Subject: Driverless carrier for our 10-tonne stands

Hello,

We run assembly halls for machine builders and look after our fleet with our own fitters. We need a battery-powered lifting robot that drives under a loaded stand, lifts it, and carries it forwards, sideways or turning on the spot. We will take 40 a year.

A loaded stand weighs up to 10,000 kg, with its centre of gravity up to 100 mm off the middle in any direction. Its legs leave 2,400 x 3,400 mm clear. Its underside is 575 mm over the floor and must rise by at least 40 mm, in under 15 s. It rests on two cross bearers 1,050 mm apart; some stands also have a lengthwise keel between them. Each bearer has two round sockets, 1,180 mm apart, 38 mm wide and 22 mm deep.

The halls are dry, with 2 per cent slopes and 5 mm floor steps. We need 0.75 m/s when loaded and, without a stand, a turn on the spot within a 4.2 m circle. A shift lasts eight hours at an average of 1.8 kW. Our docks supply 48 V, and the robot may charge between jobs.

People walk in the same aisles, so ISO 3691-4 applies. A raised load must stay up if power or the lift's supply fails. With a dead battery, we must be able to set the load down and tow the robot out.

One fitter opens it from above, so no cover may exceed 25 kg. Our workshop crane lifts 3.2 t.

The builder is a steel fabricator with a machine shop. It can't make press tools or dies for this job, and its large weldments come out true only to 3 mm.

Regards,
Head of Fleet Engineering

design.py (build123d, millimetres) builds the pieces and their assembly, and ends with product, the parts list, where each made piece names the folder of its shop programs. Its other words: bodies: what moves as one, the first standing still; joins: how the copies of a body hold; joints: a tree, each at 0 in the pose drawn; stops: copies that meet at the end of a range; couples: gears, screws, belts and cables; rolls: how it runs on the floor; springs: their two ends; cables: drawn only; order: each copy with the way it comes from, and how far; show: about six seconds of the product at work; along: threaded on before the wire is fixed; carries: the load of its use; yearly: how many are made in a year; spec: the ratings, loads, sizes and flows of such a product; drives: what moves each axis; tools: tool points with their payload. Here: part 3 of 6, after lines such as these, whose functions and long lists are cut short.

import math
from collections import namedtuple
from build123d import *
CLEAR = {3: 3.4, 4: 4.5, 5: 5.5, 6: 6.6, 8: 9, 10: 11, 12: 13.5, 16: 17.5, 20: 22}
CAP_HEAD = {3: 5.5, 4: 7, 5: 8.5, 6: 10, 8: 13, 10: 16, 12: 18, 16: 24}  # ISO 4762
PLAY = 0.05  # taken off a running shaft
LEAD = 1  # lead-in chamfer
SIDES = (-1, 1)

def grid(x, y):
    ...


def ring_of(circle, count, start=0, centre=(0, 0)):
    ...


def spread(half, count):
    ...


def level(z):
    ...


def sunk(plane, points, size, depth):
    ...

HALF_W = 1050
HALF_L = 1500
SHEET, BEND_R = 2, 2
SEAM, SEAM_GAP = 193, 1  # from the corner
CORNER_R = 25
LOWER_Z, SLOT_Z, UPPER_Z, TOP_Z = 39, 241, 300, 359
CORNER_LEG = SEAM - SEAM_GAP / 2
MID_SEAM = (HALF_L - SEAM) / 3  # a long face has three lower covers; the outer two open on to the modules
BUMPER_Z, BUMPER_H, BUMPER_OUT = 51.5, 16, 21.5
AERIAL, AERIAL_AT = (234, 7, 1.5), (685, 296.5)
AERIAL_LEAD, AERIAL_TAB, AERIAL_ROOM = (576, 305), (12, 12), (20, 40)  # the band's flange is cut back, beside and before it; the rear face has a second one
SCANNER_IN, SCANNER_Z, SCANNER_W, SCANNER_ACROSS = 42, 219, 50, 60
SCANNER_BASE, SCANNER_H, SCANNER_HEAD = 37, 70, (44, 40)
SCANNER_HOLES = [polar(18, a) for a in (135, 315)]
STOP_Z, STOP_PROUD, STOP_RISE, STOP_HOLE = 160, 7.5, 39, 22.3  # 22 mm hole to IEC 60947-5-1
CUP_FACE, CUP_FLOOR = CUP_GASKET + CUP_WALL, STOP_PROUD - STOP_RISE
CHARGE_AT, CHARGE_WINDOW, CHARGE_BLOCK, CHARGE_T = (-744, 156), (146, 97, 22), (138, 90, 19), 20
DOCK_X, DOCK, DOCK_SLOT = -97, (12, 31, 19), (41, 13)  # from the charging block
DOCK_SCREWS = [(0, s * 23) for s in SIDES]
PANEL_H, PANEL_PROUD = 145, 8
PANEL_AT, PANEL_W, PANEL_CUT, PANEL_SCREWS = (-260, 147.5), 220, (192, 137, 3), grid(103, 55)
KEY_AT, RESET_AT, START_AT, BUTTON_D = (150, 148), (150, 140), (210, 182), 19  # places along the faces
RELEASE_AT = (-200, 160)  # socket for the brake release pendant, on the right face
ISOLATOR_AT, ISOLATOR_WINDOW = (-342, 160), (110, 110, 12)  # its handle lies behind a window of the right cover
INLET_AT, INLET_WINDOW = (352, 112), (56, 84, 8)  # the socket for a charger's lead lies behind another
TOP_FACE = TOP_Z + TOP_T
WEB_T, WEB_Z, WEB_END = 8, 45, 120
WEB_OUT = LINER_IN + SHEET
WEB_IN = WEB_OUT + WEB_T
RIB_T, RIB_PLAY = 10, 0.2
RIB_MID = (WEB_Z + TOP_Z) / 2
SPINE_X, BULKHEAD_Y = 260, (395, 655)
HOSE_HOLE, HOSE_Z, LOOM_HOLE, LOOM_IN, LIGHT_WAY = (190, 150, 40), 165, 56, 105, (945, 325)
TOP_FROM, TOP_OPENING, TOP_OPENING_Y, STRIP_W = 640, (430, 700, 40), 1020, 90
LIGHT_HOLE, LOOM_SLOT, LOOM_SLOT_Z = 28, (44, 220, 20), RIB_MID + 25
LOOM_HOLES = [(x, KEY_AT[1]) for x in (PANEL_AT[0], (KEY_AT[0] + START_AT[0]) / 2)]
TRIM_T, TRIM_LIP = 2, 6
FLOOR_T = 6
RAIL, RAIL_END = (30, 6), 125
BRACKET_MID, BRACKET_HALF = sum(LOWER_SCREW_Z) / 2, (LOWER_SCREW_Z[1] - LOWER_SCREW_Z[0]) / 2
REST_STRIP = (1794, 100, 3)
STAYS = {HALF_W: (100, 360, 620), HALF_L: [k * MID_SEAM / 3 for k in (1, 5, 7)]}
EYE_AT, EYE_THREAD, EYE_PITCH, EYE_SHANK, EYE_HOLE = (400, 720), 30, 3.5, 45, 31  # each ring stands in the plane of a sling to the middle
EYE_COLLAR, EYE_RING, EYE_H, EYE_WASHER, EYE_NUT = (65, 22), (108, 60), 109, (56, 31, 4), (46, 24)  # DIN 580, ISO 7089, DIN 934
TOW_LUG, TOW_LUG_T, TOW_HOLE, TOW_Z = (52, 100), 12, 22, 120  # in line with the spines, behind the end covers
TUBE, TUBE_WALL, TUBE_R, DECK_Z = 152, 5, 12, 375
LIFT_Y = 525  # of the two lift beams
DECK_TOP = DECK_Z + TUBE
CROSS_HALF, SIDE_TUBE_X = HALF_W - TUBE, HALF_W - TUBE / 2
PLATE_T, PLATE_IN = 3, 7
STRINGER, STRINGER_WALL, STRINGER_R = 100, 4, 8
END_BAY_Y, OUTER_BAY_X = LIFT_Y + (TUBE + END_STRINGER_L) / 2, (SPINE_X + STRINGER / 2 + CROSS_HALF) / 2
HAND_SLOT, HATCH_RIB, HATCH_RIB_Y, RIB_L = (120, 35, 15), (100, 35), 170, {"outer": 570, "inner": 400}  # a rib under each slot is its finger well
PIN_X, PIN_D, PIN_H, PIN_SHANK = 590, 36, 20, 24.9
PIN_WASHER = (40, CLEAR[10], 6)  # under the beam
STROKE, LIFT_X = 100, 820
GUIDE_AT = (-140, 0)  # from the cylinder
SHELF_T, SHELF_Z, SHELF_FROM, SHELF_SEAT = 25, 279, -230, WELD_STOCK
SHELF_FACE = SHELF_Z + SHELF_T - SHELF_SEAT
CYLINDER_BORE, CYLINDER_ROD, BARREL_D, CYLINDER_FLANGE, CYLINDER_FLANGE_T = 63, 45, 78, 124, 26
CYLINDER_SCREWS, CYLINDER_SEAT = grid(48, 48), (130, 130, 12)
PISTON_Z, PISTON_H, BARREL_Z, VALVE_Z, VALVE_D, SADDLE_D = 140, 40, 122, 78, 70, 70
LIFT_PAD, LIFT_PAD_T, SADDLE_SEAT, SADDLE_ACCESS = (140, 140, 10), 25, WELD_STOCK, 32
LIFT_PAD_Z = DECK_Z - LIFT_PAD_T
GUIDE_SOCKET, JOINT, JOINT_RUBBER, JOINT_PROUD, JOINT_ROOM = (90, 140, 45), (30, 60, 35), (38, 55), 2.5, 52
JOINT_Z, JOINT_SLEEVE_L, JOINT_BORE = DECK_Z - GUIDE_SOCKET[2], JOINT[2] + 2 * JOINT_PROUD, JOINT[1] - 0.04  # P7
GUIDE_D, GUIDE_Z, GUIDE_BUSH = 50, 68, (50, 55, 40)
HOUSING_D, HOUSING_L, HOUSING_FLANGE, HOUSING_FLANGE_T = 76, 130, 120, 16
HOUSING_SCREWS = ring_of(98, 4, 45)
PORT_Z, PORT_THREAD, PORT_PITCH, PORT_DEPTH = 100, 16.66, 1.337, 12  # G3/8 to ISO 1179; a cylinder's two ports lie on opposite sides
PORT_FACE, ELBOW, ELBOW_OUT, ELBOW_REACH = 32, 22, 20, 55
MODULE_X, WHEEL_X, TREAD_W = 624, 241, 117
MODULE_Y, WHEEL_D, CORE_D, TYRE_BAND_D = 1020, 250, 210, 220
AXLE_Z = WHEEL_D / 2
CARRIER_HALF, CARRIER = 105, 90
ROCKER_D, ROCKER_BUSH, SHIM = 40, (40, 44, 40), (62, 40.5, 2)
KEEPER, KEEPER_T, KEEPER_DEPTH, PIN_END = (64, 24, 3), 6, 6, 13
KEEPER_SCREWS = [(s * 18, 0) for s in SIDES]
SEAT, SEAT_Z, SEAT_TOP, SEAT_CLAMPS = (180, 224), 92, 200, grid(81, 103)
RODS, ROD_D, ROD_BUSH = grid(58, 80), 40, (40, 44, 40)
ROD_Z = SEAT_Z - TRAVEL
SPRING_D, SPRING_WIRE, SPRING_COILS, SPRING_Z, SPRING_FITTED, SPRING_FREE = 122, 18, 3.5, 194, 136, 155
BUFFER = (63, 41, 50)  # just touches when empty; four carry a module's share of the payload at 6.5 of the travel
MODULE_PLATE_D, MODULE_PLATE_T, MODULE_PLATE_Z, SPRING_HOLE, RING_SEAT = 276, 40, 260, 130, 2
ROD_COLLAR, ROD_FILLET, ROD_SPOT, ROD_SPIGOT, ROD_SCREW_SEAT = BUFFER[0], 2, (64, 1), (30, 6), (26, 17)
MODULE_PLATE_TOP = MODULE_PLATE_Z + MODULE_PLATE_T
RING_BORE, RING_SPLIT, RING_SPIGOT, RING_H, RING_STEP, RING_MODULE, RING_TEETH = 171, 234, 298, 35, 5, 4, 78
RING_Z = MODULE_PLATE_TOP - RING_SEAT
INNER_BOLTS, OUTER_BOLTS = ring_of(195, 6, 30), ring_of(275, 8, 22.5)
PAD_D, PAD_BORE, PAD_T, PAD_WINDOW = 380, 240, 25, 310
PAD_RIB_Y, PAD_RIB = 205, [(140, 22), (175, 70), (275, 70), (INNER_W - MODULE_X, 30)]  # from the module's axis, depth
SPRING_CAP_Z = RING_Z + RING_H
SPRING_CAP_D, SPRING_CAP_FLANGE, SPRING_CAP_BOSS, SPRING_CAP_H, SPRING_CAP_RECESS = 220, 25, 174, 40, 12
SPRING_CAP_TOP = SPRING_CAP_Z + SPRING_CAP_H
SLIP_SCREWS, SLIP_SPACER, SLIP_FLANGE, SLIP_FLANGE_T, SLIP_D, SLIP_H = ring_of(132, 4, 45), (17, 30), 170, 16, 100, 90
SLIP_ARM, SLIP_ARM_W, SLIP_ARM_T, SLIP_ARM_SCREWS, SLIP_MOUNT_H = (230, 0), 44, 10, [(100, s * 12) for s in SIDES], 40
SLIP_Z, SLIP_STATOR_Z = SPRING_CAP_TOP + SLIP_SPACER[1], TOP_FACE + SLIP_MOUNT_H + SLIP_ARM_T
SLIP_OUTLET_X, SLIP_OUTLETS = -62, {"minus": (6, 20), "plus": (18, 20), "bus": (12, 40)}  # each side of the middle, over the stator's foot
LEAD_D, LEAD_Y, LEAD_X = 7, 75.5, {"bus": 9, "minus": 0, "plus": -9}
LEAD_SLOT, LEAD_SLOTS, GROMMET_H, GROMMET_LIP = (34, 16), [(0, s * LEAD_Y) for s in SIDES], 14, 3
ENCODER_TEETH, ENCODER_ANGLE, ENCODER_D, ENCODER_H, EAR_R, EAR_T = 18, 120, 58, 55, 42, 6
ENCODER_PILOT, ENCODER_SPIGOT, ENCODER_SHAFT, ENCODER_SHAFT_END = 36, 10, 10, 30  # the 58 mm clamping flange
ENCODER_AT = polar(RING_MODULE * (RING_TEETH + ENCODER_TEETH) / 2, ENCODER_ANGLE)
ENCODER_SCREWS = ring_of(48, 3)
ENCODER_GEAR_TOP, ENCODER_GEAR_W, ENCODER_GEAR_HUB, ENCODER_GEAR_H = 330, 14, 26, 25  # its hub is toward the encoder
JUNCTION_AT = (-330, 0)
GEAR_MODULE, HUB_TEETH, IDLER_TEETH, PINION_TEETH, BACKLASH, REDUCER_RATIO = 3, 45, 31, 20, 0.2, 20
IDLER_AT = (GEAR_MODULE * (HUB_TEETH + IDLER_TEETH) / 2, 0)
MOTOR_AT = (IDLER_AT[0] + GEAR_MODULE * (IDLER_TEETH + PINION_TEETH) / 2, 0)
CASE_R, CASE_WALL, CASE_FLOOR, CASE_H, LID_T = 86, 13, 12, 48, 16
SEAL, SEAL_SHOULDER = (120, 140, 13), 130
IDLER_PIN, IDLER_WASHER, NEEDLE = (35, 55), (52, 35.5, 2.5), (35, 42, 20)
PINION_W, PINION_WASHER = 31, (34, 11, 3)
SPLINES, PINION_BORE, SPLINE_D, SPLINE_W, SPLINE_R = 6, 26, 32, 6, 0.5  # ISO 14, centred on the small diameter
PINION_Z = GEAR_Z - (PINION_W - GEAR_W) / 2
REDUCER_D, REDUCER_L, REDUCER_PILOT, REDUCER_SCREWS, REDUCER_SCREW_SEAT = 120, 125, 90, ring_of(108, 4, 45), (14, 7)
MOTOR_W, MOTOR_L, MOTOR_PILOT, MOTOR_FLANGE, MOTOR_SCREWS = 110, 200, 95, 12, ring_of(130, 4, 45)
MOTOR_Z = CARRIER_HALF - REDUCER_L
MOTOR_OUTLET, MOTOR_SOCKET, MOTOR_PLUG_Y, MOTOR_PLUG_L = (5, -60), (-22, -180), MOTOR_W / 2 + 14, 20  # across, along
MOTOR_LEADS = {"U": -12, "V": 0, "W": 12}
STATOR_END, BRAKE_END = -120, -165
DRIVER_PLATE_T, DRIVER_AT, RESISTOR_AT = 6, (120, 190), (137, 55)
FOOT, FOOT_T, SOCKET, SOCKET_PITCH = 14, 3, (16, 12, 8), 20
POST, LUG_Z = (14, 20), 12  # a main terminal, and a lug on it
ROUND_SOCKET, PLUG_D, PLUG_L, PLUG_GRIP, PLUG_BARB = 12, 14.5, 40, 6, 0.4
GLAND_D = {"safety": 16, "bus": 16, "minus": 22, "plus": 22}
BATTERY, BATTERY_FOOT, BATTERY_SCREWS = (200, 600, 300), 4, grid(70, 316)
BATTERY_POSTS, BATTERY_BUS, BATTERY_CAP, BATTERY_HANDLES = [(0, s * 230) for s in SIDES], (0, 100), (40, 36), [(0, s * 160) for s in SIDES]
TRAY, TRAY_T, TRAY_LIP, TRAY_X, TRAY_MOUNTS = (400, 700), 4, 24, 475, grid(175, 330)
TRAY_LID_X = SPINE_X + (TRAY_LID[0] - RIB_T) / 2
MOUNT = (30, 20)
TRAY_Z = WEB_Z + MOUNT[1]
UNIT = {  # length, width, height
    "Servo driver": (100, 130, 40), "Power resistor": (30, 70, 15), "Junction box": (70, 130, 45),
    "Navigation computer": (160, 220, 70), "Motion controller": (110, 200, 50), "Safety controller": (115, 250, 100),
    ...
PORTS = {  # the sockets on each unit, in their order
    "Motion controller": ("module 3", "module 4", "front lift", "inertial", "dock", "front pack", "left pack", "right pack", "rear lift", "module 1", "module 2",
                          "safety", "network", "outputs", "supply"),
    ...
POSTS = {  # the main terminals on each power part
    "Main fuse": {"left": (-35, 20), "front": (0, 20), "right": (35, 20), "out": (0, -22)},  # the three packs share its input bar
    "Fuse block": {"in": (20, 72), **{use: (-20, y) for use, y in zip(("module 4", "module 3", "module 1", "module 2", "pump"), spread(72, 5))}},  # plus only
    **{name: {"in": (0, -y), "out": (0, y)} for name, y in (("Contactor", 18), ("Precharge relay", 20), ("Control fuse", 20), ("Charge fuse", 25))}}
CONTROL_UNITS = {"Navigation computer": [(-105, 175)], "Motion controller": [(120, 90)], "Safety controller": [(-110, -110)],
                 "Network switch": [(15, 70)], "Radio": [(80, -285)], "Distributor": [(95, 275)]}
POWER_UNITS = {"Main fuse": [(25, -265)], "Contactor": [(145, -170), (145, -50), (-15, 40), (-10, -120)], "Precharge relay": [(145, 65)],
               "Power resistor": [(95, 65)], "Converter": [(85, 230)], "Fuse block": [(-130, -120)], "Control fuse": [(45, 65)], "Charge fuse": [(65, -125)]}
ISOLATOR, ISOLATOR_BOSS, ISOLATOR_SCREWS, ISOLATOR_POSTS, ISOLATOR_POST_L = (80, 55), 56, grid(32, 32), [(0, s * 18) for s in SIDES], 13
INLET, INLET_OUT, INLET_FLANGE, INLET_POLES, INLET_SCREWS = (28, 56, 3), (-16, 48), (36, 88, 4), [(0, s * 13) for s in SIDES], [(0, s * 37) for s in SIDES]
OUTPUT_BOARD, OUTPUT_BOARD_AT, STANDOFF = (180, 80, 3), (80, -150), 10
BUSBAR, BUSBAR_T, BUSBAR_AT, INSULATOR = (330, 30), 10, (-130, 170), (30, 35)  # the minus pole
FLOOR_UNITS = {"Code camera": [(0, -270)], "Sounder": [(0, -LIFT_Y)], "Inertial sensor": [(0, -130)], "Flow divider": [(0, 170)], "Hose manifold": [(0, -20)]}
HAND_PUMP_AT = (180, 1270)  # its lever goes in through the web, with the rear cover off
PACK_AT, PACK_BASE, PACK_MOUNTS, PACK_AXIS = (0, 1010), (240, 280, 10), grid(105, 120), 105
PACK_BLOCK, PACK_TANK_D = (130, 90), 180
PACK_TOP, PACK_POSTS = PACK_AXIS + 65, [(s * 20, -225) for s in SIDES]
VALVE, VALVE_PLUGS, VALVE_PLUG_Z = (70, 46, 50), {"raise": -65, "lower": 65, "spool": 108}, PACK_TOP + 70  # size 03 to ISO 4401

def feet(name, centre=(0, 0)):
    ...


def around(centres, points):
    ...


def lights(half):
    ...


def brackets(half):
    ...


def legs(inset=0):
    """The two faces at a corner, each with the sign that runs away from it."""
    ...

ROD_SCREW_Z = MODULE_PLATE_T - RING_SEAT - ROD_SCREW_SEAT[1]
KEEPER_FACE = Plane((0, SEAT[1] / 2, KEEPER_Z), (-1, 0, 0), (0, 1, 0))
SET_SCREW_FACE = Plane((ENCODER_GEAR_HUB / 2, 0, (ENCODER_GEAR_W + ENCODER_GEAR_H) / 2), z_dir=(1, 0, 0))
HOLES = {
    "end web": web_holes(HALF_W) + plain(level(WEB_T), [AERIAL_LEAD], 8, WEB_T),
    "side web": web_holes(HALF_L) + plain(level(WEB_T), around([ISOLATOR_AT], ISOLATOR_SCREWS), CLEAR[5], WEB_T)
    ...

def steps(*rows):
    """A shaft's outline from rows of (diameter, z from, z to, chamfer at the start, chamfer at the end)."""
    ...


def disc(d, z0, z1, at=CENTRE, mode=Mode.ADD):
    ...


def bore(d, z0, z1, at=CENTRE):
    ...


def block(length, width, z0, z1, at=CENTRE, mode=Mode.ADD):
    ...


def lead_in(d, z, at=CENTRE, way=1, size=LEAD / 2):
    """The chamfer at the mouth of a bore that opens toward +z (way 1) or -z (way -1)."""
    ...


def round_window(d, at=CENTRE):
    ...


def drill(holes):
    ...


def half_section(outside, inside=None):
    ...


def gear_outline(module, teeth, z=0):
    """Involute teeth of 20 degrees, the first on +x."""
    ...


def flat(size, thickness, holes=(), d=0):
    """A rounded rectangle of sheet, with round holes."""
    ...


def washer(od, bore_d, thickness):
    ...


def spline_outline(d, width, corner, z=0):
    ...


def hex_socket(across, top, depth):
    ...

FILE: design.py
def make_eye_bolt():
    (collar, rise), (outer, inner) = EYE_COLLAR, EYE_RING
    with BuildPart() as eye:
        revolve(half_section([(EYE_THREAD / 2, -EYE_SHANK), (EYE_THREAD / 2, 0), (collar / 2, 0), (collar / 2, 0.45 * rise), (0.1 * collar, rise)]), Axis.Z)
        with Locations(Location((0, 0, EYE_H - outer / 2), (90, 0, 0))):
            Torus((outer + inner) / 4, (outer - inner) / 4)
    return eye.part


def studded(body, height, size, stud, thread):
    """A spacer with a stud below and a tapped hole above."""
    with BuildPart() as spacer:
        extrude(body, height)
        disc(size, -stud, 0)
        bore(size, height - thread, height)
    return spacer.part


def make_rubber_mount(height=MOUNT[1]):
    return studded(Circle(MOUNT[0] / 2), height, 6, 6, 11)


def make_slip_spacer():
    return studded(hex_socket(SLIP_SPACER[0], 0, 0), SLIP_SPACER[1], 10, 14, 17)


def make_insulator():
    with BuildPart() as post:
        extrude(hex_socket(INSULATOR[0], 0, 0), INSULATOR[1])
        bore(6, 0, 11)
        bore(6, INSULATOR[1] - 11, INSULATOR[1])
    return post.part


def make_standoff():
    return studded(hex_socket(5.5, 0, 0), STANDOFF, 3, 6, 6)


def make_trim(size, plate):
    """A rubber channel round the edge of a window, (length, width, radius), or of a round hole."""
    def shape(more):
        return RectangleRounded(size[0] + 2 * more, size[1] + 2 * more, size[2] + more) if isinstance(size, tuple) else Circle(size / 2 + more)

    with BuildPart() as trim:
        for more, z0, z1, mode in ((0, 0, plate, Mode.ADD), (TRIM_LIP, -TRIM_T, 0, Mode.ADD), (TRIM_LIP, plate, plate + TRIM_T, Mode.ADD), (-TRIM_T, -TRIM_T, plate + TRIM_T, Mode.SUBTRACT)):
            with BuildSketch(level(z0)):
                shape(more)
            extrude(amount=z1 - z0, mode=mode)
    return trim.part


def make_lead_grommet():
    """Slit to each hole, so that it goes round leads that have their plugs; the slits aren't drawn"""
    with BuildPart() as grommet:
        for more, height in ((0, GROMMET_H), (GROMMET_LIP, -TRIM_T)):
            with BuildSketch():
                SlotOverall(LEAD_SLOT[0] + 2 * more, LEAD_SLOT[1] + 2 * more)
            extrude(amount=height)
        bore(LEAD_D, -TRIM_T, GROMMET_H, [(x, 0) for x in LEAD_X.values()])
    return grommet.part


def make_load_spring():
    with BuildPart() as buffer:
        add(washer(*BUFFER))
        for z, way in ((0, -1), (BUFFER[2], 1)):
            lead_in(BUFFER[1], z, way=way, size=ROD_FILLET)
    return buffer.part


# ---------------------------------------------------------------- bought: bearings and seals
def make_bush(d, od, length):
    with BuildPart() as bush:
        revolve(half_section(steps((od, 0, length, 0.6, 0)), steps((d, 0, length, 0, 0))), Axis.Z)
    return bush.part


def race(t, z):
    return t.race / 2 + z * math.tan(math.radians(t.angle))


def make_taper_cup(t):
    with BuildPart() as ring:
        revolve(half_section(steps((t.od, 0, t.cup, t.radius, 0)), [(race(t, z), z) for z in (0, t.cup)]), Axis.Z)
    return ring.part


def make_taper_cone(t):
    """The inner ring with its caged rollers as one band."""
    front, rib = t.width - t.cone, t.bore / 2 + 0.12 * (t.od - t.bore)
    low, high = front + 0.1 * t.cone, t.cup
    with BuildPart() as ring:
        revolve(half_section([(rib, front), (rib, low), (race(t, low) - 0.02, low), (race(t, high) - 0.02, high), (rib + 4, high), (rib + 4, t.width)],
                             steps((t.bore, front, t.width, 0, -t.radius))), Axis.Z)
    return ring.part


def make_needle_cup():
    d, od, length = NEEDLE
    with BuildPart() as cup:
        revolve(half_section(steps((od, 0, length, 0.5, 0.5)), steps((d + 1, 0, 1, 0, 0), (od - 2, 1, length - 1, 0, 0), (d + 1, length - 1, length, 0, 0))), Axis.Z)
    return cup.part


def make_needle_cage():
    d, od, length = NEEDLE
    with BuildPart() as cage:
        disc(od - 2.04, 1.1, length - 1.1)
        bore(d + 0.02, 0, length)
    return cage.part


def make_hub_seal():
    r, h, w = SEAL[0] / 2, (SEAL[1] - SEAL[0]) / 2, SEAL[2]
    ring = [(1, 0), (1, 1), (0.72, 1), (0.72, 0.28)]
    lip = [(0.3, 0.28), (0.3, 0.95), (0, 0.72), (0.22, 0)]
    with BuildPart() as seal:
        with BuildSketch(Plane.XZ):
            Polygon(*[(r + a * h, b * w) for a, b in ring], *[(r + a * w, b * w) for a, b in lip], align=None)
        revolve(axis=Axis.Z)
    return seal.part


def raceway(gap):
    """Where the slewing ring's two rings part, with the crossed rollers as a ridge."""
    r, mid = RING_SPLIT / 2 - PLAY + gap, (RING_H + RING_STEP) / 2
    return [(r, 0), (r, mid - 8), (r + 8, mid), (r, mid + 8), (r, RING_H + 2 * gap / PLAY * RING_STEP / 2)]


def make_slewing_inner():
    with BuildPart() as ring:
        revolve(half_section(raceway(0), steps((RING_BORE, 0, RING_H, 0, 0))), Axis.Z)
        bore(CLEAR[12], 0, RING_H, INNER_BOLTS)
    return ring.part


def make_slewing_outer():
    with BuildPart() as ring:
        extrude(gear_outline(RING_MODULE, RING_TEETH, RING_STEP), RING_H - RING_STEP, dir=(0, 0, 1))
        disc(RING_SPIGOT - 2 * PLAY, RING_H, RING_H + RING_STEP)
        revolve(half_section(raceway(PLAY)), Axis.Z, mode=Mode.SUBTRACT)
        bore(12, 0, RING_H + RING_STEP, OUTER_BOLTS)
    return ring.part


# ---------------------------------------------------------------- bought: drives
def make_tyre_band():
    return washer(TYRE_BAND_D, CORE_D, TREAD_W)


def make_wheel_tread():
    with BuildPart() as tread:
        disc(WHEEL_D, 0, TREAD_W)
        chamfer(tread.edges().filter_by(GeomType.CIRCLE), 1.5)
        bore(TYRE_BAND_D, 0, TREAD_W)
    return tread.part


def make_reducer_housing():
    """Its origin is the output face."""
    with BuildPart() as housing:
        disc(REDUCER_D, 25 - REDUCER_L, 0)
        block(MOTOR_W, MOTOR_W, -REDUCER_L, 25 - REDUCER_L)
        disc(REDUCER_PILOT - PLAY, 0, 5)
        revolve(half_section(steps((MOTOR_PILOT, -REDUCER_L, 6 - REDUCER_L, 0, 0), (40.1, 6 - REDUCER_L, -62, 0, 0), (80.1, -62, -30, 0, 0), (40.1, -30, 5, 0, 0))), Axis.Z, mode=Mode.SUBTRACT)
        bore(8, -18, 0, REDUCER_SCREWS)
    return housing.part


SHAFT_SHOULDER = PINION_Z - CARRIER_HALF
SHAFT_END = SHAFT_SHOULDER + PINION_W - 0.5


def make_reducer_output():
    with BuildPart() as shaft:
        revolve(half_section(steps((80, -61.9, -30.1, 0, 0), (40, -30.1, SHAFT_SHOULDER, 0, 0))), Axis.Z)
        extrude(spline_outline(SPLINE_D - 0.6, SPLINE_W - PLAY, 2 * SPLINE_R, SHAFT_SHOULDER), SHAFT_END - SHAFT_SHOULDER, dir=(0, 0, 1))
        bore(10, SHAFT_END - 26, SHAFT_END)
    return shaft.part


def motor_section(size, z):
    with BuildSketch(level(z)) as section:
        Rectangle(size, size)
        Rectangle(MOTOR_W + 2, MOTOR_W + 2, rotation=45, mode=Mode.INTERSECT)
    return section.sketch


def motor_outlet(at, leads):
    """An angled housing whose glands, or whose socket, look toward the flange."""
    x, z = at
    block(max(leads) - min(leads) + 18, 32, z - 10, z + 12, [(x, MOTOR_W / 2 + 8)])
    disc(ROUND_SOCKET if len(leads) == 1 else 10, z + 12, z + MOTOR_PLUG_L, [(x + lead, MOTOR_PLUG_Y) for lead in leads])


def make_wheel_motor():
    """Its origin is the flange's face; brake and encoder follow behind it."""
    with BuildPart() as housing:
        block(MOTOR_W, MOTOR_W, -MOTOR_FLANGE, 0)
        extrude(motor_section(MOTOR_W, STATOR_END), -STATOR_END - MOTOR_FLANGE)
        disc(MOTOR_PILOT - PLAY, 0, 5)
        disc(CAP_HEAD[8], -MOTOR_FLANGE - 8, -MOTOR_FLANGE, MOTOR_SCREWS)
        motor_outlet(MOTOR_OUTLET, MOTOR_LEADS.values())
        revolve(half_section(steps((20.1, STATOR_END, -110, 0, 0), (66.6, -110, -25, 0, 0), (20.1, -25, 5, 0, 0))), Axis.Z, mode=Mode.SUBTRACT)
    return housing.part


def make_motor_brake():
    with BuildPart() as brake:
        extrude(motor_section(MOTOR_W - 2, BRAKE_END), STATOR_END - BRAKE_END)
        revolve(half_section(steps((20.1, BRAKE_END, -136, 0, 0), (76, -136, -129, 0, 0), (20.1, -129, STATOR_END, 0, 0))), Axis.Z, mode=Mode.SUBTRACT)
    return brake.part


def make_motor_encoder():
    with BuildPart() as encoder:
        extrude(motor_section(MOTOR_W - 8, -MOTOR_L), MOTOR_L + BRAKE_END)
        motor_outlet(MOTOR_SOCKET, [0])
        bore(20.1, -180, BRAKE_END)
    return encoder.part


def make_motor_rotor():
    """From the encoder's hub, by the brake's disc and the magnets, to the gearbox's sun wheel."""
    with BuildPart() as rotor:
        revolve(half_section(steps((20, -179.9, -135.7, 0, 0), (74, -135.7, -129.3, 0, 0), (20, -129.3, -109.9, 0, 0), (66, -109.9, -25.1, 0, 0), (20, -25.1, 8, 0, 0),
                                   (40, 8, REDUCER_L - 62.5, 0, 0))), Axis.Z)
    return rotor.part


def make_encoder_housing():
    with BuildPart() as housing:
        disc(ENCODER_D, -ENCODER_H, 0)
        disc(ENCODER_PILOT - PLAY, 0, ENCODER_SPIGOT)
        bore(ENCODER_SHAFT + 0.1, -20, ENCODER_SPIGOT)
        bore(4, -8, 0, ENCODER_SCREWS)
        with Locations(ENCODER_MOUTH):
            disc(ROUND_SOCKET, -14, 0)
    return housing.part


ENCODER_Z = MODULE_PLATE_TOP - EAR_T
ENCODER_MOUTH = Plane((0, ENCODER_D / 2 + 12, 10 - ENCODER_H), z_dir=(0, 1, 0)).location
FEEDBACK_MOUTH = Pos(MOTOR_SOCKET[0], MOTOR_PLUG_Y, MOTOR_SOCKET[1] + MOTOR_PLUG_L)


def make_encoder_shaft():
    with BuildPart() as shaft:
        disc(ENCODER_SHAFT, -19.9, ENCODER_SHAFT_END)
        block(2, ENCODER_SHAFT, ENCODER_SPIGOT + 2, ENCODER_SHAFT_END, [(ENCODER_SHAFT / 2, 0)], Mode.SUBTRACT)  # flat for the set screw
    return shaft.part


def make_slip_rotor():
    """The drivers' leads are potted into the underside of its flange."""
    with BuildPart() as rotor:
        disc(SLIP_FLANGE, 0, SLIP_FLANGE_T)
        disc(SLIP_D / 2, 0, SLIP_STATOR_Z - SLIP_Z + SLIP_H - 8)
        drill(sunk(level(SLIP_FLANGE_T), SLIP_SCREWS, 10, SLIP_FLANGE_T))
    return rotor.part


def make_slip_stator():
    with BuildPart() as stator:
        with BuildSketch():
            Rectangle(SLIP_ARM_SCREWS[0][0] + 10, SLIP_ARM_W, align=(Align.MIN, Align.CENTER))  # lug for the torque arm
            round_window(CLEAR[6], SLIP_ARM_SCREWS)
        extrude(amount=SLIP_ARM_T)
        disc(SLIP_D, 0, SLIP_H)
        block(-SLIP_OUTLET_X, 52, 10, 50, [(SLIP_OUTLET_X / 2, 0)])  # outlet of the potted leads
        bore(SLIP_D / 2 + 0.1, 0, SLIP_H - 7)
    return stator.part


def make_hose_elbow():
    """Its origin is the port's spot face; the hose's nut and ferrule point along -x."""
    with BuildPart() as elbow:
        disc(PORT_THREAD, -PORT_DEPTH, 0)
        extrude(hex_socket(ELBOW, 7, 7), 7)
        block(ELBOW, ELBOW, 7, ELBOW_OUT + ELBOW / 2)
        with Locations(Plane.YZ):
            disc(ELBOW - 2, -ELBOW_REACH, 0, [(0, ELBOW_OUT)])
    return elbow.part


PORT_FACES = [Plane((0, s * PORT_FACE, PORT_Z), (1, 0, 0), (0, s, 0)) for s in SIDES]  # rod side, piston side

def make_cylinder_barrel():
    """z is the height over the floor."""
    top = SHELF_FACE + CYLINDER_FLANGE_T
    with BuildPart() as barrel:
        with BuildSketch(level(SHELF_FACE)):
            RectangleRounded(CYLINDER_FLANGE, CYLINDER_FLANGE, 12)
            round_window(CLEAR[12], CYLINDER_SCREWS)
        extrude(amount=CYLINDER_FLANGE_T)
        revolve(half_section(steps((VALVE_D, VALVE_Z, BARREL_Z, 2, 0), (BARREL_D - 2 * PLAY, BARREL_Z, top + 8, 2, 2))), Axis.Z)
        bore(CYLINDER_BORE, PISTON_Z, PISTON_Z + PISTON_H + STROKE)
        bore(CYLINDER_ROD, PISTON_Z, top + 8)
        with Locations(*PORT_FACES):
            bore(28, 0, VALVE_D / 2)
            bore(PORT_THREAD, -PORT_DEPTH - 3, 0)
    return barrel.part


SADDLE_TOP = LIFT_PAD_Z + SADDLE_SEAT


def make_cylinder_rod():
    with BuildPart() as rod:
        revolve(half_section(steps((CYLINDER_BORE - 2 * PLAY, PISTON_Z, PISTON_Z + PISTON_H, 1, 1), (CYLINDER_ROD - 2 * PLAY, PISTON_Z + PISTON_H, SADDLE_TOP - 20, 0, 0),
                                   (SADDLE_D, SADDLE_TOP - 20, SADDLE_TOP, 10, LEAD))), Axis.Z)
        bore(16, SADDLE_TOP - 28, SADDLE_TOP)
    return rod.part


def make_power_pack():
    with BuildPart() as pack:
        add(flat(PACK_BASE, 5, PACK_MOUNTS, CLEAR[6]))
        block(*PACK_BLOCK, 5, PACK_TOP)  # pump and manifold
        block(*VALVE[:2], PACK_TOP, PACK_TOP + VALVE[2])  # directional valve
        block(24, 28, PACK_TOP + 16, VALVE_PLUG_Z, [(x, 0) for x in VALVE_PLUGS.values()])
        with Locations(Plane.YZ):
            disc(40, -96, 96, [(0, PACK_TOP + VALVE[2] / 2)])  # its two solenoids, and the spool's switch beyond
            disc(ELBOW, -95, 95, [(-22, PACK_TOP - 25)])  # pump relief and lowering relief
            disc(ELBOW, -95, 0, [(22, PACK_TOP - 25)])  # lowering brake
        with Locations(Plane.XZ):
            disc(128, 45, 265, [(0, PACK_AXIS)])  # motor
            disc(PACK_TANK_D, -335, -45, [(0, PACK_AXIS)])  # tank
        disc(40, PACK_AXIS + 80, PACK_AXIS + 112, [(0, 280)])  # filler and breather
        disc(14, PACK_AXIS + 55, PACK_AXIS + 80, PACK_POSTS)  # motor terminals
    return pack.part


# ---------------------------------------------------------------- bought: electrics
def sockets(name):
    """Where one row is too long, they stand in two staggered ones."""
    count = len(PORTS[name])
    rows = 1 + (count * SOCKET_PITCH > UNIT[name][1])
    return [((rows - 1) * SIDES[k % 2] * SOCKET_PITCH, (k - (count - 1) / 2) * SOCKET_PITCH / rows) for k in range(count)]


def mouth(name, side, y, z):
    """Of a round socket in one end of a unit; its z points out."""
    return Plane((side * (UNIT[name][0] / 2 + SOCKET[2]), y, z), z_dir=(side, 0, 0)).location


DRIVER_ROWS = {9: {"feedback": -42, "U": -18, "V": 6, "W": 30, "encoder": 54}, 29: {"bus": -6, "minus": 18, "plus": 42}}
DRIVER_MOUTHS = {use: mouth("Servo driver", -1, y, z) for z, row in DRIVER_ROWS.items() for use, y in row.items()}
JUNCTION_MOUTHS = {use: [mouth("Junction box", 1, s * y, z) for s in SIDES] for use, y, z in (("minus", 14, 14), ("plus", 40, 14), ("bus", 27, 34))}  # toward the slip ring
MOUTHS = {  # power, signal
    "Servo driver": ([DRIVER_MOUTHS[use] for use in (*MOTOR_LEADS, "minus", "plus")], [DRIVER_MOUTHS[use] for use in ("feedback", "bus", "encoder")]),
    "Junction box": (JUNCTION_MOUTHS["minus"] + JUNCTION_MOUTHS["plus"], JUNCTION_MOUTHS["bus"])}
TRUNK_Z = 24
TRUNK_PLUGS = dict(zip(("safety", "bus", "minus", "plus"), spread(45, 4)))
DIVIDER_PORTS, DIVIDER_ELBOW_Z, DIVIDER_INLETS = [(x, 0) for x in spread(66, 4)], 115, [(s * 50, 70) for s in SIDES]  # tank, pump
MANIFOLD_PORTS, MANIFOLD_INLET = [(s * 115, 65) for s in SIDES], (-140, 92)
HAND_PUMP_PORTS = [(s * 14, 85) for s in SIDES]  # suction, pressure


def make_unit(name):
    """A housed unit on two screw feet, with its keyed sockets, terminal posts or oil ports."""
    length, width, height = UNIT[name]
    with BuildPart() as unit:
        with BuildSketch():
            Circle(length / 2) if name == "Contactor" else RectangleRounded(length, width, 4)
        extrude(amount=height)
        with BuildSketch():
            RectangleRounded(min(length - 10, 60), width + 2 * FOOT, 3)
            round_window(CLEAR[4], feet(name))
        extrude(amount=FOOT_T)
        if name in PORTS:
            block(*SOCKET[:2], height, height + SOCKET[2], sockets(name))
            block(3, 2, height + 2, height + SOCKET[2], around(sockets(name), [(4, SOCKET[1] / 2 - 1)]), Mode.SUBTRACT)
        if name in POSTS:
            disc(POST[0], height, height + POST[1], list(POSTS[name].values()))
        if name in ("Navigation computer", "Converter", "Servo driver"):  # cooling fins
            block(5, width, height - 8, height, [(s * x, 0) for x in range(18, length // 2 - 6, 10) for s in SIDES], Mode.SUBTRACT)
        if name in MOUTHS:
            power, signal = MOUTHS[name]
            with Locations(*signal):
                disc(ROUND_SOCKET, -SOCKET[2], 0)
            with Locations(*power):  # a groove takes the plug's latch
                disc(ROUND_SOCKET, -SOCKET[2], -PLUG_GRIP)
                disc(ROUND_SOCKET - 2 * PLUG_BARB, -PLUG_GRIP, 2 - PLUG_GRIP)
                disc(ROUND_SOCKET, 2 - PLUG_GRIP, 0)
        if name == "Junction box":
            with Locations(Plane.YZ):
                for use, y in TRUNK_PLUGS.items():
                    disc(GLAND_D[use], -length / 2 - SOCKET[2], -length / 2, [(y, TRUNK_Z)])
        if name == "Flow divider":
            block(ELBOW, ELBOW, height, DIVIDER_ELBOW_Z + ELBOW / 2, DIVIDER_PORTS)
            with Locations(Plane.XZ):
                disc(ELBOW, width / 2, width / 2 + 30, [(x, height / 2) for x, _ in DIVIDER_PORTS])  # each section's relief and make-up valve
                disc(ELBOW, -width / 2 - SOCKET[2], -width / 2, DIVIDER_INLETS)
        if name == "Hose manifold":
            block(ELBOW - 4, ELBOW, height, MANIFOLD_INLET[1] + ELBOW / 2, [(MANIFOLD_INLET[0], 0)])
            with Locations(Plane.XZ):
                disc(ELBOW, -width / 2 - SOCKET[2], width / 2 + SOCKET[2], MANIFOLD_PORTS)
        if name == "Hand pump":
            block(30, width / 2, height, height + 30, [(0, width / 4)])
            with Locations(Plane.XZ):
                bore(20, -width / 2, -10, [(0, height + 15)])  # socket for the lever
                disc(ELBOW - 4, width / 2, width / 2 + SOCKET[2], HAND_PUMP_PORTS)
        if name in ("Code camera", "Sounder"):
            bore(40, 0, 6)
    return unit.part


def make_plug(latch=False):
    """Its origin is its socket's mouth. A signal plug is screwed on; a power plug snaps on."""
    barb = steps((ROUND_SOCKET - 2 * PLUG_BARB, -PLUG_GRIP, 1.8 - PLUG_GRIP, -PLUG_BARB, 0)) if latch else []
    inside = barb + steps((ROUND_SOCKET, barb[-1][1] if latch else -PLUG_GRIP, 1, 0, 0), (LEAD_D + 0.2, 1, PLUG_L, 0, 0))
    with BuildPart() as plug:
        revolve(half_section(steps((PLUG_D, -PLUG_GRIP, PLUG_L - 12, 0, 1), (PLUG_D - 4, PLUG_L - 12, PLUG_L, 0, 0)), inside), Axis.Z)
    return plug.part


def make_socket_cap():
    with BuildPart() as cap:
        disc(PLUG_D, -PLUG_GRIP, 4)
        bore(ROUND_SOCKET, -PLUG_GRIP, 1)
    return cap.part


def make_charge_inlet():
    """Its origin is the face of its flange that lies on the web."""
    with BuildPart() as inlet:
        with BuildSketch(level(INLET_OUT[0])):
            RectangleRounded(*INLET)
        extrude(amount=INLET_OUT[1] - INLET_OUT[0])
        add(flat(INLET_FLANGE, 4, INLET_SCREWS, CLEAR[5]))
        bore(11, 14, INLET_OUT[1], INLET_POLES)  # the contacts lie deep, out of a finger's reach
        block(6, 6, 14, INLET_OUT[1], [(INLET[0] / 2, 0)], Mode.SUBTRACT)  # key
    return inlet.part


def make_isolator():
    """Its origin is the face that lies behind the web; the handle takes a padlock."""
    size, depth = ISOLATOR
    with BuildPart() as switch:
        block(size, size, -depth, 0)
        disc(ISOLATOR_BOSS, 0, 14)
        block(ISOLATOR_BOSS - 4, 14, 14, 38)
        disc(POST[0], -depth - ISOLATOR_POST_L, -depth, ISOLATOR_POSTS)
        bore(5, -12, 0, ISOLATOR_SCREWS)
        with Locations(Plane.XZ):
            bore(8, -7, 7, [(15, 28)])
    return switch.part


def make_battery():
    length, width, height = BATTERY
    cap, top = BATTERY_CAP[0], height + BATTERY_CAP[1]
    with BuildPart() as pack:
        add(flat((length, width, 8), height))
        add(flat((length - 20, width + 60, 8), BATTERY_FOOT, BATTERY_SCREWS, CLEAR[6]))
        block(cap, cap, height, top, BATTERY_POSTS)  # caps over the posts, the first with the pack's fuse
        block(140, 16, height, top, BATTERY_HANDLES)
        block(116, 16, height, top - 10, BATTERY_HANDLES, Mode.SUBTRACT)
        block(*SOCKET[:2], height, height + SOCKET[2], [BATTERY_BUS])  # the protection circuit's bus
    return pack.part


def make_scanner():
    top = SCANNER_H - SCANNER_BASE
    with BuildPart() as scanner:
        with BuildSketch():
            Rectangle(SCANNER_W, SCANNER_W, rotation=45)
            Rectangle(SCANNER_ACROSS, SCANNER_ACROSS, mode=Mode.INTERSECT)
        extrude(amount=SCANNER_BASE)
        with Locations((0, 0, SCANNER_BASE + top / 2)):
            Cone(SCANNER_HEAD[0] / 2, SCANNER_HEAD[1] / 2, top)
        disc(5, SCANNER_BASE, SCANNER_BASE + 1.5, ring_of(SCANNER_ACROSS - 7, 4))
        bore(4, 0, 10, SCANNER_HOLES)
    return scanner.part


def make_stop_body():
    with BuildPart() as body:
        revolve(half_section(steps((22, -13, 0, 0, 0), (29.5, 0, 11, 0, 1))), Axis.Z)
        bore(18.3, 5, 11)
    return body.part


def make_stop_head():
    with BuildPart() as head:
        disc(40, STOP_RISE - 19, STOP_RISE)
        fillet(head.edges().group_by(Axis.Z)[-1], 3)
        disc(18, 10, STOP_RISE - 19)
    return head.part


def make_stop_contacts():
    with BuildPart() as contacts:
        block(29.5, 29.5, -19, -13)
        block(9.7, 38, -47, -19, [(s * 5, 0) for s in SIDES])
    return contacts.part


def make_button(proud):
    with BuildPart() as button:
        revolve(half_section(steps((BUTTON_D, -32, 0, 0, 0), (24, 0, proud, 0, 1))), Axis.Z)
    return button.part


def make_key_switch():
    with BuildPart() as switch:
        add(make_button(3))
        block(20, 2, 3, 16)
    return switch.part


def make_touch_panel():
    with BuildPart() as panel:
        add(flat((PANEL_W, PANEL_H, 6), PANEL_PROUD))
        chamfer(panel.edges().group_by(Axis.Z)[-1], 2)
        block(PANEL_CUT[0] - 4, PANEL_CUT[1] - 4, -30, 0)
        block(154, 86, PANEL_PROUD - 1, PANEL_PROUD, mode=Mode.SUBTRACT)  # 7 inch screen
        bore(4, 0, 6.8, PANEL_SCREWS)
    return panel.part


def make_docking_link():
    with BuildPart() as link:
        add(flat((*DOCK[:2], 1.5), DOCK[2]))
        add(flat((DOCK[0], 55, 1.5), 2, DOCK_SCREWS, CLEAR[3]))
    return link.part


def make_aerial():
    with BuildPart() as aerial:
        add(flat((*AERIAL[:2], 1), AERIAL[2]))
        block(*AERIAL_TAB, 0, AERIAL[2], [(AERIAL_LEAD[0] - AERIAL_AT[0], AERIAL_LEAD[1] - AERIAL_AT[1])])  # covers the end of its lead
    return aerial.part


def bumper_section(plane):
    """x is the way out from the cover, y the height."""
    with BuildSketch(plane) as section:
        Rectangle(BUMPER_OUT - BUMPER_H / 2, BUMPER_H, align=(Align.MIN, Align.CENTER))
        with Locations((BUMPER_OUT - BUMPER_H / 2, 0)):
            Circle(BUMPER_H / 2)
            Circle(BUMPER_H / 2 - 3, mode=Mode.SUBTRACT)
    return section.sketch


def make_bumper(seam):
    with BuildPart() as edge:
        extrude(bumper_section(Plane.ZY), seam - SEAM_GAP / 2, both=True)
    return edge.part


def make_corner_bumper():
    ends = Plane((-CORNER_R, 0, 0), (0, 1, 0), (1, 0, 0)), Plane((0, -CORNER_R, 0), (1, 0, 0), (0, -1, 0))
    with BuildPart() as edge:
        extrude(bumper_section(ends[0]), CORNER_LEG - CORNER_R, dir=(-1, 0, 0))
        revolve(bumper_section(ends[1]), Axis((-CORNER_R, -CORNER_R, 0), (0, 0, 1)), 90)
        extrude(bumper_section(ends[1]), CORNER_LEG - CORNER_R, dir=(0, -1, 0))
    return edge.part


# ---------------------------------------------------------------- places
def each(frames, *places):
    return [frame * place for frame in frames for place in places]


def on(points, z=0, turn=Location()):
    return [Pos(x, y, z) * turn for x, y in points]


def heads(holes):
    """A screw at the mouth of each hole."""
    return [Plane(h.at, z_dir=h.out).location for h in holes]


def turn(degrees):
    return Rot(0, 0, degrees)


def up(z):
    return Pos(0, 0, z)


FLIP, UPRIGHT = Rot(180, 0, 0), Rot(90, 0, 0)
QUARTERS = [(1, 1), (-1, 1), (-1, -1), (1, -1)]
FRONT, RIGHT, REAR, LEFT = (turn(90 * k) * Pos(0, -(HALF_W if k % 2 else HALF_L), 0) * UPRIGHT for k in range(4))
ENDS, LONG_FACES = [FRONT, REAR], [RIGHT, LEFT]
FACES = [(FRONT, HALF_W), (REAR, HALF_W), (RIGHT, HALF_L), (LEFT, HALF_L)]
SERVICE_COVERS = each(LONG_FACES, *on([(s * 2 * MID_SEAM, 0) for s in SIDES]))
CORNERS = [Pos(i * HALF_W, j * HALF_L, 0) * turn(90 * k) for k, (i, j) in enumerate(QUARTERS)]
SPINES = [Pos(s * SPINE_X - RIB_T / 2, 0, 0) * turn(90) * UPRIGHT for s in (1, -1)]
BULKHEADS = [Pos(0, s * y + RIB_T / 2, 0) * UPRIGHT for s in SIDES for y in BULKHEAD_Y]
MODULES = [Pos(i * MODULE_X, j * MODULE_Y, 0) * turn(90 - 90 * i) for i, j in QUARTERS]
LIFTS = [Pos(i * LIFT_X, j * LIFT_Y, 0) * turn(90 - 90 * i) for i, j in QUARTERS]
GUIDES = each(LIFTS, Pos(*GUIDE_AT))
ROCKERS = each(MODULES, up(AXLE_Z))
HALVES = each(MODULES, turn(0), turn(180))
TRAINS = each(HALVES, Plane((0, 0, AXLE_Z), (0, 1, 0), (1, 0, 0)).location)
CASES, IDLERS = each(TRAINS, up(CARRIER_HALF)), each(TRAINS, Pos(*IDLER_AT))
REDUCERS, MOTORS = each(CASES, Pos(*MOTOR_AT)), each(TRAINS, Pos(*MOTOR_AT, MOTOR_Z))
PINIONS = each(REDUCERS, turn(180 / PINION_TEETH))
DRIVER_PLATES = each(HALVES, up(AXLE_Z + CASE_R))
ENCODERS = each(MODULES, Pos(*ENCODER_AT, ENCODER_Z))
ENCODER_SHAFTS = each(ENCODERS, turn(ENCODER_ANGLE - 180 / ENCODER_TEETH))
ENCODER_GEARS = each(ENCODER_SHAFTS, up(ENCODER_GEAR_TOP - ENCODER_Z) * FLIP)
MODULE_PLATES, SLIP_ROTORS, SLIP_STATORS = (each(MODULES, up(z)) for z in (MODULE_PLATE_Z, SLIP_Z, SLIP_STATOR_Z))
ADJUSTER_Z = SPRING_Z + SPRING_FITTED
KEEPERS = each(ROCKERS, KEEPER_FACE.location)
END_PLATES = each(MODULES, *on([(0, s * RODS[-1][1]) for s in SIDES], ROD_Z, FLIP))
TOP_PLATES = [turn(180) * up(TOP_Z), up(TOP_Z)]
FLOOR = up(WEB_Z - FLOOR_T)
DECK_MID, DECK_FACE = DECK_Z + TUBE / 2, up(DECK_TOP)
DECK_PLATES = {"Middle deck plate": [DECK_FACE], "End deck plate": [turn(180) * DECK_FACE, DECK_FACE], "Load strip": on([(0, s * LIFT_Y) for s in SIDES], DECK_TOP),
               "Side hatch": [DECK_FACE, turn(180) * DECK_FACE], "End hatch": on([(0, s * END_BAY_Y) for s in SIDES], DECK_TOP),
               "Corner hatch": [Pos(0, j * END_BAY_Y, DECK_TOP) * turn(90 - 90 * i) for i, j in QUARTERS]}
EYES = [Pos(x, y) * turn(math.degrees(math.atan2(y, x))) for x, y in grid(*EYE_AT)]
STOPS = [face * Pos(0, STOP_Z) for face, _ in FACES]
STOP_SEATS = each(STOPS, up(CUP_FLOOR))
LIGHTS = [face * Pos(*at) for face, half in FACES for at in lights(half)]
CHARGER = FRONT * Pos(*CHARGE_AT)
DOCK_LINK = CHARGER * Pos(DOCK_X, 0, -CHARGE_T)
SCANNERS = each(CORNERS[::2], Pos(-SCANNER_IN, -SCANNER_IN, SCANNER_Z))
CONTROL, POWER = (Pos(s * TRAY_X, 0, TRAY_Z) for s in SIDES)
BUTTONS = [LEFT * Pos(*KEY_AT), RIGHT * Pos(*RESET_AT), RIGHT * Pos(*START_AT), RIGHT * Pos(*RELEASE_AT)]
ISOLATOR_PLACE = RIGHT * Pos(*ISOLATOR_AT, -WEB_IN)
INLET_PLACE = RIGHT * Pos(*INLET_AT, -WEB_OUT)
PANEL = LEFT * Pos(*PANEL_AT)
BUSBARS = [POWER * Pos(*BUSBAR_AT, TRAY_T + INSULATOR[1]) * turn(90)]
TRAY_LIDS = on([(s * TRAY_LID_X, 0) for s in SIDES], TOP_Z)
OUTPUT_PLACE = CONTROL * Pos(*OUTPUT_BOARD_AT, TRAY_T + STANDOFF)
PACK = Pos(*PACK_AT, WEB_Z + MOUNT[1])
# the nose is drawn for the rear right corner; turned over, it serves the corners of the other hand
NOSES = [Pos(i * HALF_W, j * HALF_L, DECK_MID) * Rot(90 - 90 * j, 90 - 90 * i, 0) for i, j in QUARTERS]
UNITS = {
    "Servo driver": each(DRIVER_PLATES, Pos(*DRIVER_AT, DRIVER_PLATE_T)),
    "Junction box": each(MODULES, Pos(*JUNCTION_AT, TOP_FACE)),
    **{name: on(at, WEB_Z) for name, at in FLOOR_UNITS.items()}, "Hand pump": on([HAND_PUMP_AT], WEB_Z),
    **{name: each([frame], *on(at, TRAY_T)) for frame, units in ((CONTROL, CONTROL_UNITS), (POWER, POWER_UNITS)) for name, at in units.items()},
}
UNITS["Braking resistor"] = each(DRIVER_PLATES, Pos(*RESISTOR_AT, DRIVER_PLATE_T))
UNITS["Precharge resistor"] = UNITS.pop("Power resistor")


def foot_screws(*kinds):
    return [place for name in kinds for place in each(UNITS[name], *on(feet(name if name in UNIT else "Power resistor"), FOOT_T))]


def corner_screws(points, inset=0):
    return each(CORNERS, *[plane.location * Pos(s * x, z) for plane, s in legs(inset) for x, z in points])


CONTROL_KINDS = list(CONTROL_UNITS)
POWER_KINDS = [name for name in POWER_UNITS if name in UNITS] + ["Precharge resistor"]
AT = {
    **UNITS,
    # chassis
    "Middle floor": [FLOOR], "Front floor": [FLOOR], "Rear floor": [FLOOR],
    "Spine": SPINES, "Bulkhead": BULKHEADS,
    "Spine trim": each(SPINES, Pos(0, RIB_MID)), "Hose trim": each(SPINES, *on([(s * LIFT_Y, HOSE_Z) for s in SIDES])),
    "Slot trim": each(SPINES, *on([(s * (HALF_L - LOOM_IN), LOOM_SLOT_Z) for s in SIDES])), "Bulkhead trim": each(BULKHEADS, Pos(0, RIB_MID)),
    "Light grommet": each(BULKHEADS, Pos(-LIGHT_WAY[0], LIGHT_WAY[1])), "Panel grommet": each(LONG_FACES, *on(LOOM_HOLES, -WEB_IN)),
    "End web": each(ENDS, up(-WEB_IN)), "Side web": each(LONG_FACES, up(-WEB_IN)),
    "Lift shelf": each(LIFTS, up(SHELF_Z)), "Corner shelf": each(CORNERS, up(SCANNER_Z - WEB_T)),
    "Top plate": TOP_PLATES, "Top strip": [Pos(s * (HALF_W - STRIP_W / 2), 0, TOP_Z) for s in (1, -1)],
    "Module pad": each(MODULES, up(TOP_Z - PAD_T)),
    "Pad rib": each(MODULES, *on([(0, s * PAD_RIB_Y) for s in SIDES], TOP_Z, UPRIGHT * FLIP)), "Pad stiffener": each(MODULES, *on([(0, s * PAD_RIB_Y) for s in SIDES], TOP_FACE, UPRIGHT)),
    "Bumper stay": [face * Plane((s * x, WEB_Z, -WEB_OUT), (0, 0, 1), (-1, 0, 0)).location for face, half in FACES for x in STAYS[half] for s in SIDES],
    "Tow lug": each(ENDS, *[Plane((s * SPINE_X + TOW_LUG_T / 2, TOW_Z, -WEB_OUT), (0, 0, 1), (-1, 0, 0)).location for s in SIDES]),
    "End rail": each(ENDS, Pos(0, TOP_Z - RAIL[0] / 2, -SHEET - RAIL[1] / 2)),
    "Side rail": each(LONG_FACES, Pos(0, TOP_Z - RAIL[0] / 2, -SHEET - RAIL[1] / 2)),
    "Cover bracket": [face * Pos(s * x, BRACKET_MID) * turn(90 - 90 * s) for face, half in FACES for x in brackets(half) for s in SIDES],
    "Charge bracket": [CHARGER],
    "Rest strip": [Pos(0, s * (HALF_L - SHEET - REST_STRIP[1] / 2), TOP_FACE) for s in SIDES],
    "Eye bolt": each(EYES, up(TOP_FACE)), "Eye washer": each(EYES, up(TOP_Z) * FLIP), "Eye nut": each(EYES, up(TOP_Z - EYE_WASHER[2]) * FLIP),
    # deck
    "Side tube": [Pos(s * SIDE_TUBE_X, 0, DECK_MID) * turn(90) for s in (1, -1)],
    "End tube": [turn(a) * Pos(0, TUBE / 2 - HALF_L, DECK_MID) for a in (0, 180)],
    "Lift beam": [Pos(0, s * LIFT_Y, DECK_MID) for s in SIDES],
    "End stringer": [Pos(i * SPINE_X, j * END_BAY_Y, DECK_TOP - STRINGER / 2) * turn(90) for i, j in QUARTERS],
    "Middle stringer": [Pos(s * SPINE_X, 0, DECK_TOP - STRINGER / 2) * turn(90) for s in SIDES],
    "Deck nose": NOSES, "Nose plate": each(NOSES, *[up(s * (TUBE - TUBE_WALL) / 2) for s in SIDES]),
    "Centre beam": [up(DECK_MID) * turn(90)], "Pin sleeve": on(grid(PIN_X, LIFT_Y), DECK_MID, Rot(0, -90, 0)),
    "Lift pad": each(LIFTS, up(LIFT_PAD_Z)), "Guide socket": each(GUIDES, up(JOINT_Z)), **DECK_PLATES,
    "Hatch rib": each(DECK_PLATES["Side hatch"] + DECK_PLATES["Corner hatch"], *on([(OUTER_BAY_X, s * HATCH_RIB_Y) for s in SIDES])),
    "End hatch rib": each(DECK_PLATES["End hatch"], *on([(0, s * HATCH_RIB_Y) for s in SIDES])),
    "Deck mat": each(DECK_PLATES["Load strip"], up(PLATE_T)), "Middle mat": [up(DECK_TOP + PLATE_T)],
    "Deck screw": [place for name, places in DECK_PLATES.items() for place in each(places, *heads(HOLES[name.lower()]))],
    "Locating pin": on(grid(PIN_X, LIFT_Y), DECK_TOP), "Pin washer": on(grid(PIN_X, LIFT_Y), DECK_Z, FLIP), "Pin screw": on(grid(PIN_X, LIFT_Y), DECK_Z - PIN_WASHER[2], FLIP),
    # lift
    "Cylinder barrel": LIFTS, "Cylinder rod": LIFTS, "Cylinder screw": each(LIFTS, *on(CYLINDER_SCREWS, SHELF_FACE + CYLINDER_FLANGE_T)),
    "Guide housing": each(GUIDES, up(SHELF_FACE)), "Housing screw": each(GUIDES, *on(HOUSING_SCREWS, SHELF_FACE + HOUSING_FLANGE_T)),
    "Guide bush": each(GUIDES, up(SHELF_FACE - HOUSING_L + LEAD + GUIDE_BUSH[2]) * FLIP, up(SHELF_FACE + HOUSING_FLANGE_T - LEAD - GUIDE_BUSH[2])),
    "Guide rod": each(GUIDES, up(GUIDE_Z)), "Joint sleeve": each(GUIDES, up(JOINT_Z - JOINT_PROUD)), "Joint rubber": each(GUIDES, up(JOINT_Z)), "Joint shell": each(GUIDES, up(JOINT_Z)),
    "Guide rod washer": each(GUIDES, up(JOINT_Z + JOINT[2] + JOINT_PROUD)), "Guide rod screw": each(GUIDES, up(JOINT_Z + JOINT[2] + JOINT_PROUD + PIN_WASHER[2])),
    "Saddle screw": each(LIFTS, up(DECK_Z)), "Hose elbow": each(LIFTS, *[face.location for face in PORT_FACES]),
    "Power pack": [PACK], "Pack mount": each([PACK], *on(PACK_MOUNTS, -MOUNT[1])), "Pack screw": each([PACK], *on(PACK_MOUNTS, 5)),
    # modules
    "Carrier": ROCKERS, "Guide seat": ROCKERS,
    "Rocker bush": each(ROCKERS, *[turn(a) * UPRIGHT * up(CARRIER / 2 - LEAD / 2 - ROCKER_BUSH[2]) for a in (0, 180)]),
    "Rocker shim": each(ROCKERS, *[turn(a) * UPRIGHT * up(CARRIER / 2) for a in (0, 180)]),
    "Rocker pin": each(ROCKERS, Plane((0, -SEAT[1] / 2, 0), (-1, 0, 0), (0, 1, 0)).location),
    "Keeper plate": KEEPERS, "Keeper screw": each(KEEPERS, *on(KEEPER_SCREWS, KEEPER_T)),
    "Rod bush": each(MODULES, *on(RODS, SEAT_TOP - LEAD - ROD_BUSH[2]), *on(RODS, SEAT_Z + LEAD + ROD_BUSH[2], FLIP)),
    "Module rod": each(MODULES, *on(RODS, ROD_Z)), "Module rod screw": each(MODULE_PLATES, *on(RODS, ROD_SCREW_Z)), "Load spring": each(MODULES, *on(RODS, SEAT_TOP)),
    "End plate": END_PLATES, "End plate screw": each(END_PLATES, *heads(HOLES["end plate"])),
    "Ride spring": each(MODULES, up(SPRING_Z)), "Module plate": MODULE_PLATES,
    "Slewing inner ring": each(MODULES, up(RING_Z)), "Slewing outer ring": each(MODULES, up(RING_Z)),
    "Inner ring screw": each(MODULES, *on(INNER_BOLTS, SPRING_CAP_Z + SPRING_CAP_FLANGE)), "Outer ring screw": each(MODULES, *on(OUTER_BOLTS, TOP_Z)),
    "Spring cap": each(MODULES, up(SPRING_CAP_Z)), "Spring adjuster": each(MODULES, up(ADJUSTER_Z)), "Adjuster nut": each(MODULES, up(SPRING_CAP_TOP)),
    "Slip ring spacer": each(MODULES, *on(SLIP_SCREWS, SPRING_CAP_TOP)), "Slip ring rotor": SLIP_ROTORS, "Slip ring screw": each(SLIP_ROTORS, *on(SLIP_SCREWS, SLIP_FLANGE_T)),
    "Slip ring stator": SLIP_STATORS, "Torque arm mount": each(MODULES, Pos(*SLIP_ARM, TOP_FACE)), "Torque arm": each(SLIP_STATORS, up(-SLIP_ARM_T)),
    "Torque arm screw": each(SLIP_STATORS, *on(SLIP_ARM_SCREWS, SLIP_ARM_T), Pos(*SLIP_ARM)), "Lead grommet": each(MODULE_PLATES, *on(LEAD_SLOTS)),
    "Driver power plug": each(UNITS["Servo driver"], *MOUTHS["Servo driver"][0]), "Driver signal plug": each(UNITS["Servo driver"], DRIVER_MOUTHS["feedback"], DRIVER_MOUTHS["bus"]),
    "Box power plug": each(UNITS["Junction box"], *MOUTHS["Junction box"][0]), "Box signal plug": each(UNITS["Junction box"], *MOUTHS["Junction box"][1]),
    "Feedback plug": each(MOTORS, FEEDBACK_MOUTH), "Encoder plug": each(ENCODERS, ENCODER_MOUTH),
    **{name: each(UNITS["Servo driver"][k::2], DRIVER_MOUTHS["encoder"]) for k, name in enumerate(("Encoder bus plug", "Socket cap"))},
    "Swivel encoder": ENCODERS, "Encoder screw": each(ENCODERS, *on(ENCODER_SCREWS, EAR_T)),
    "Encoder shaft": ENCODER_SHAFTS, "Encoder pinion": ENCODER_GEARS,

    "Pinion set screw": each(ENCODER_GEARS, SET_SCREW_FACE.location * up(-1)),
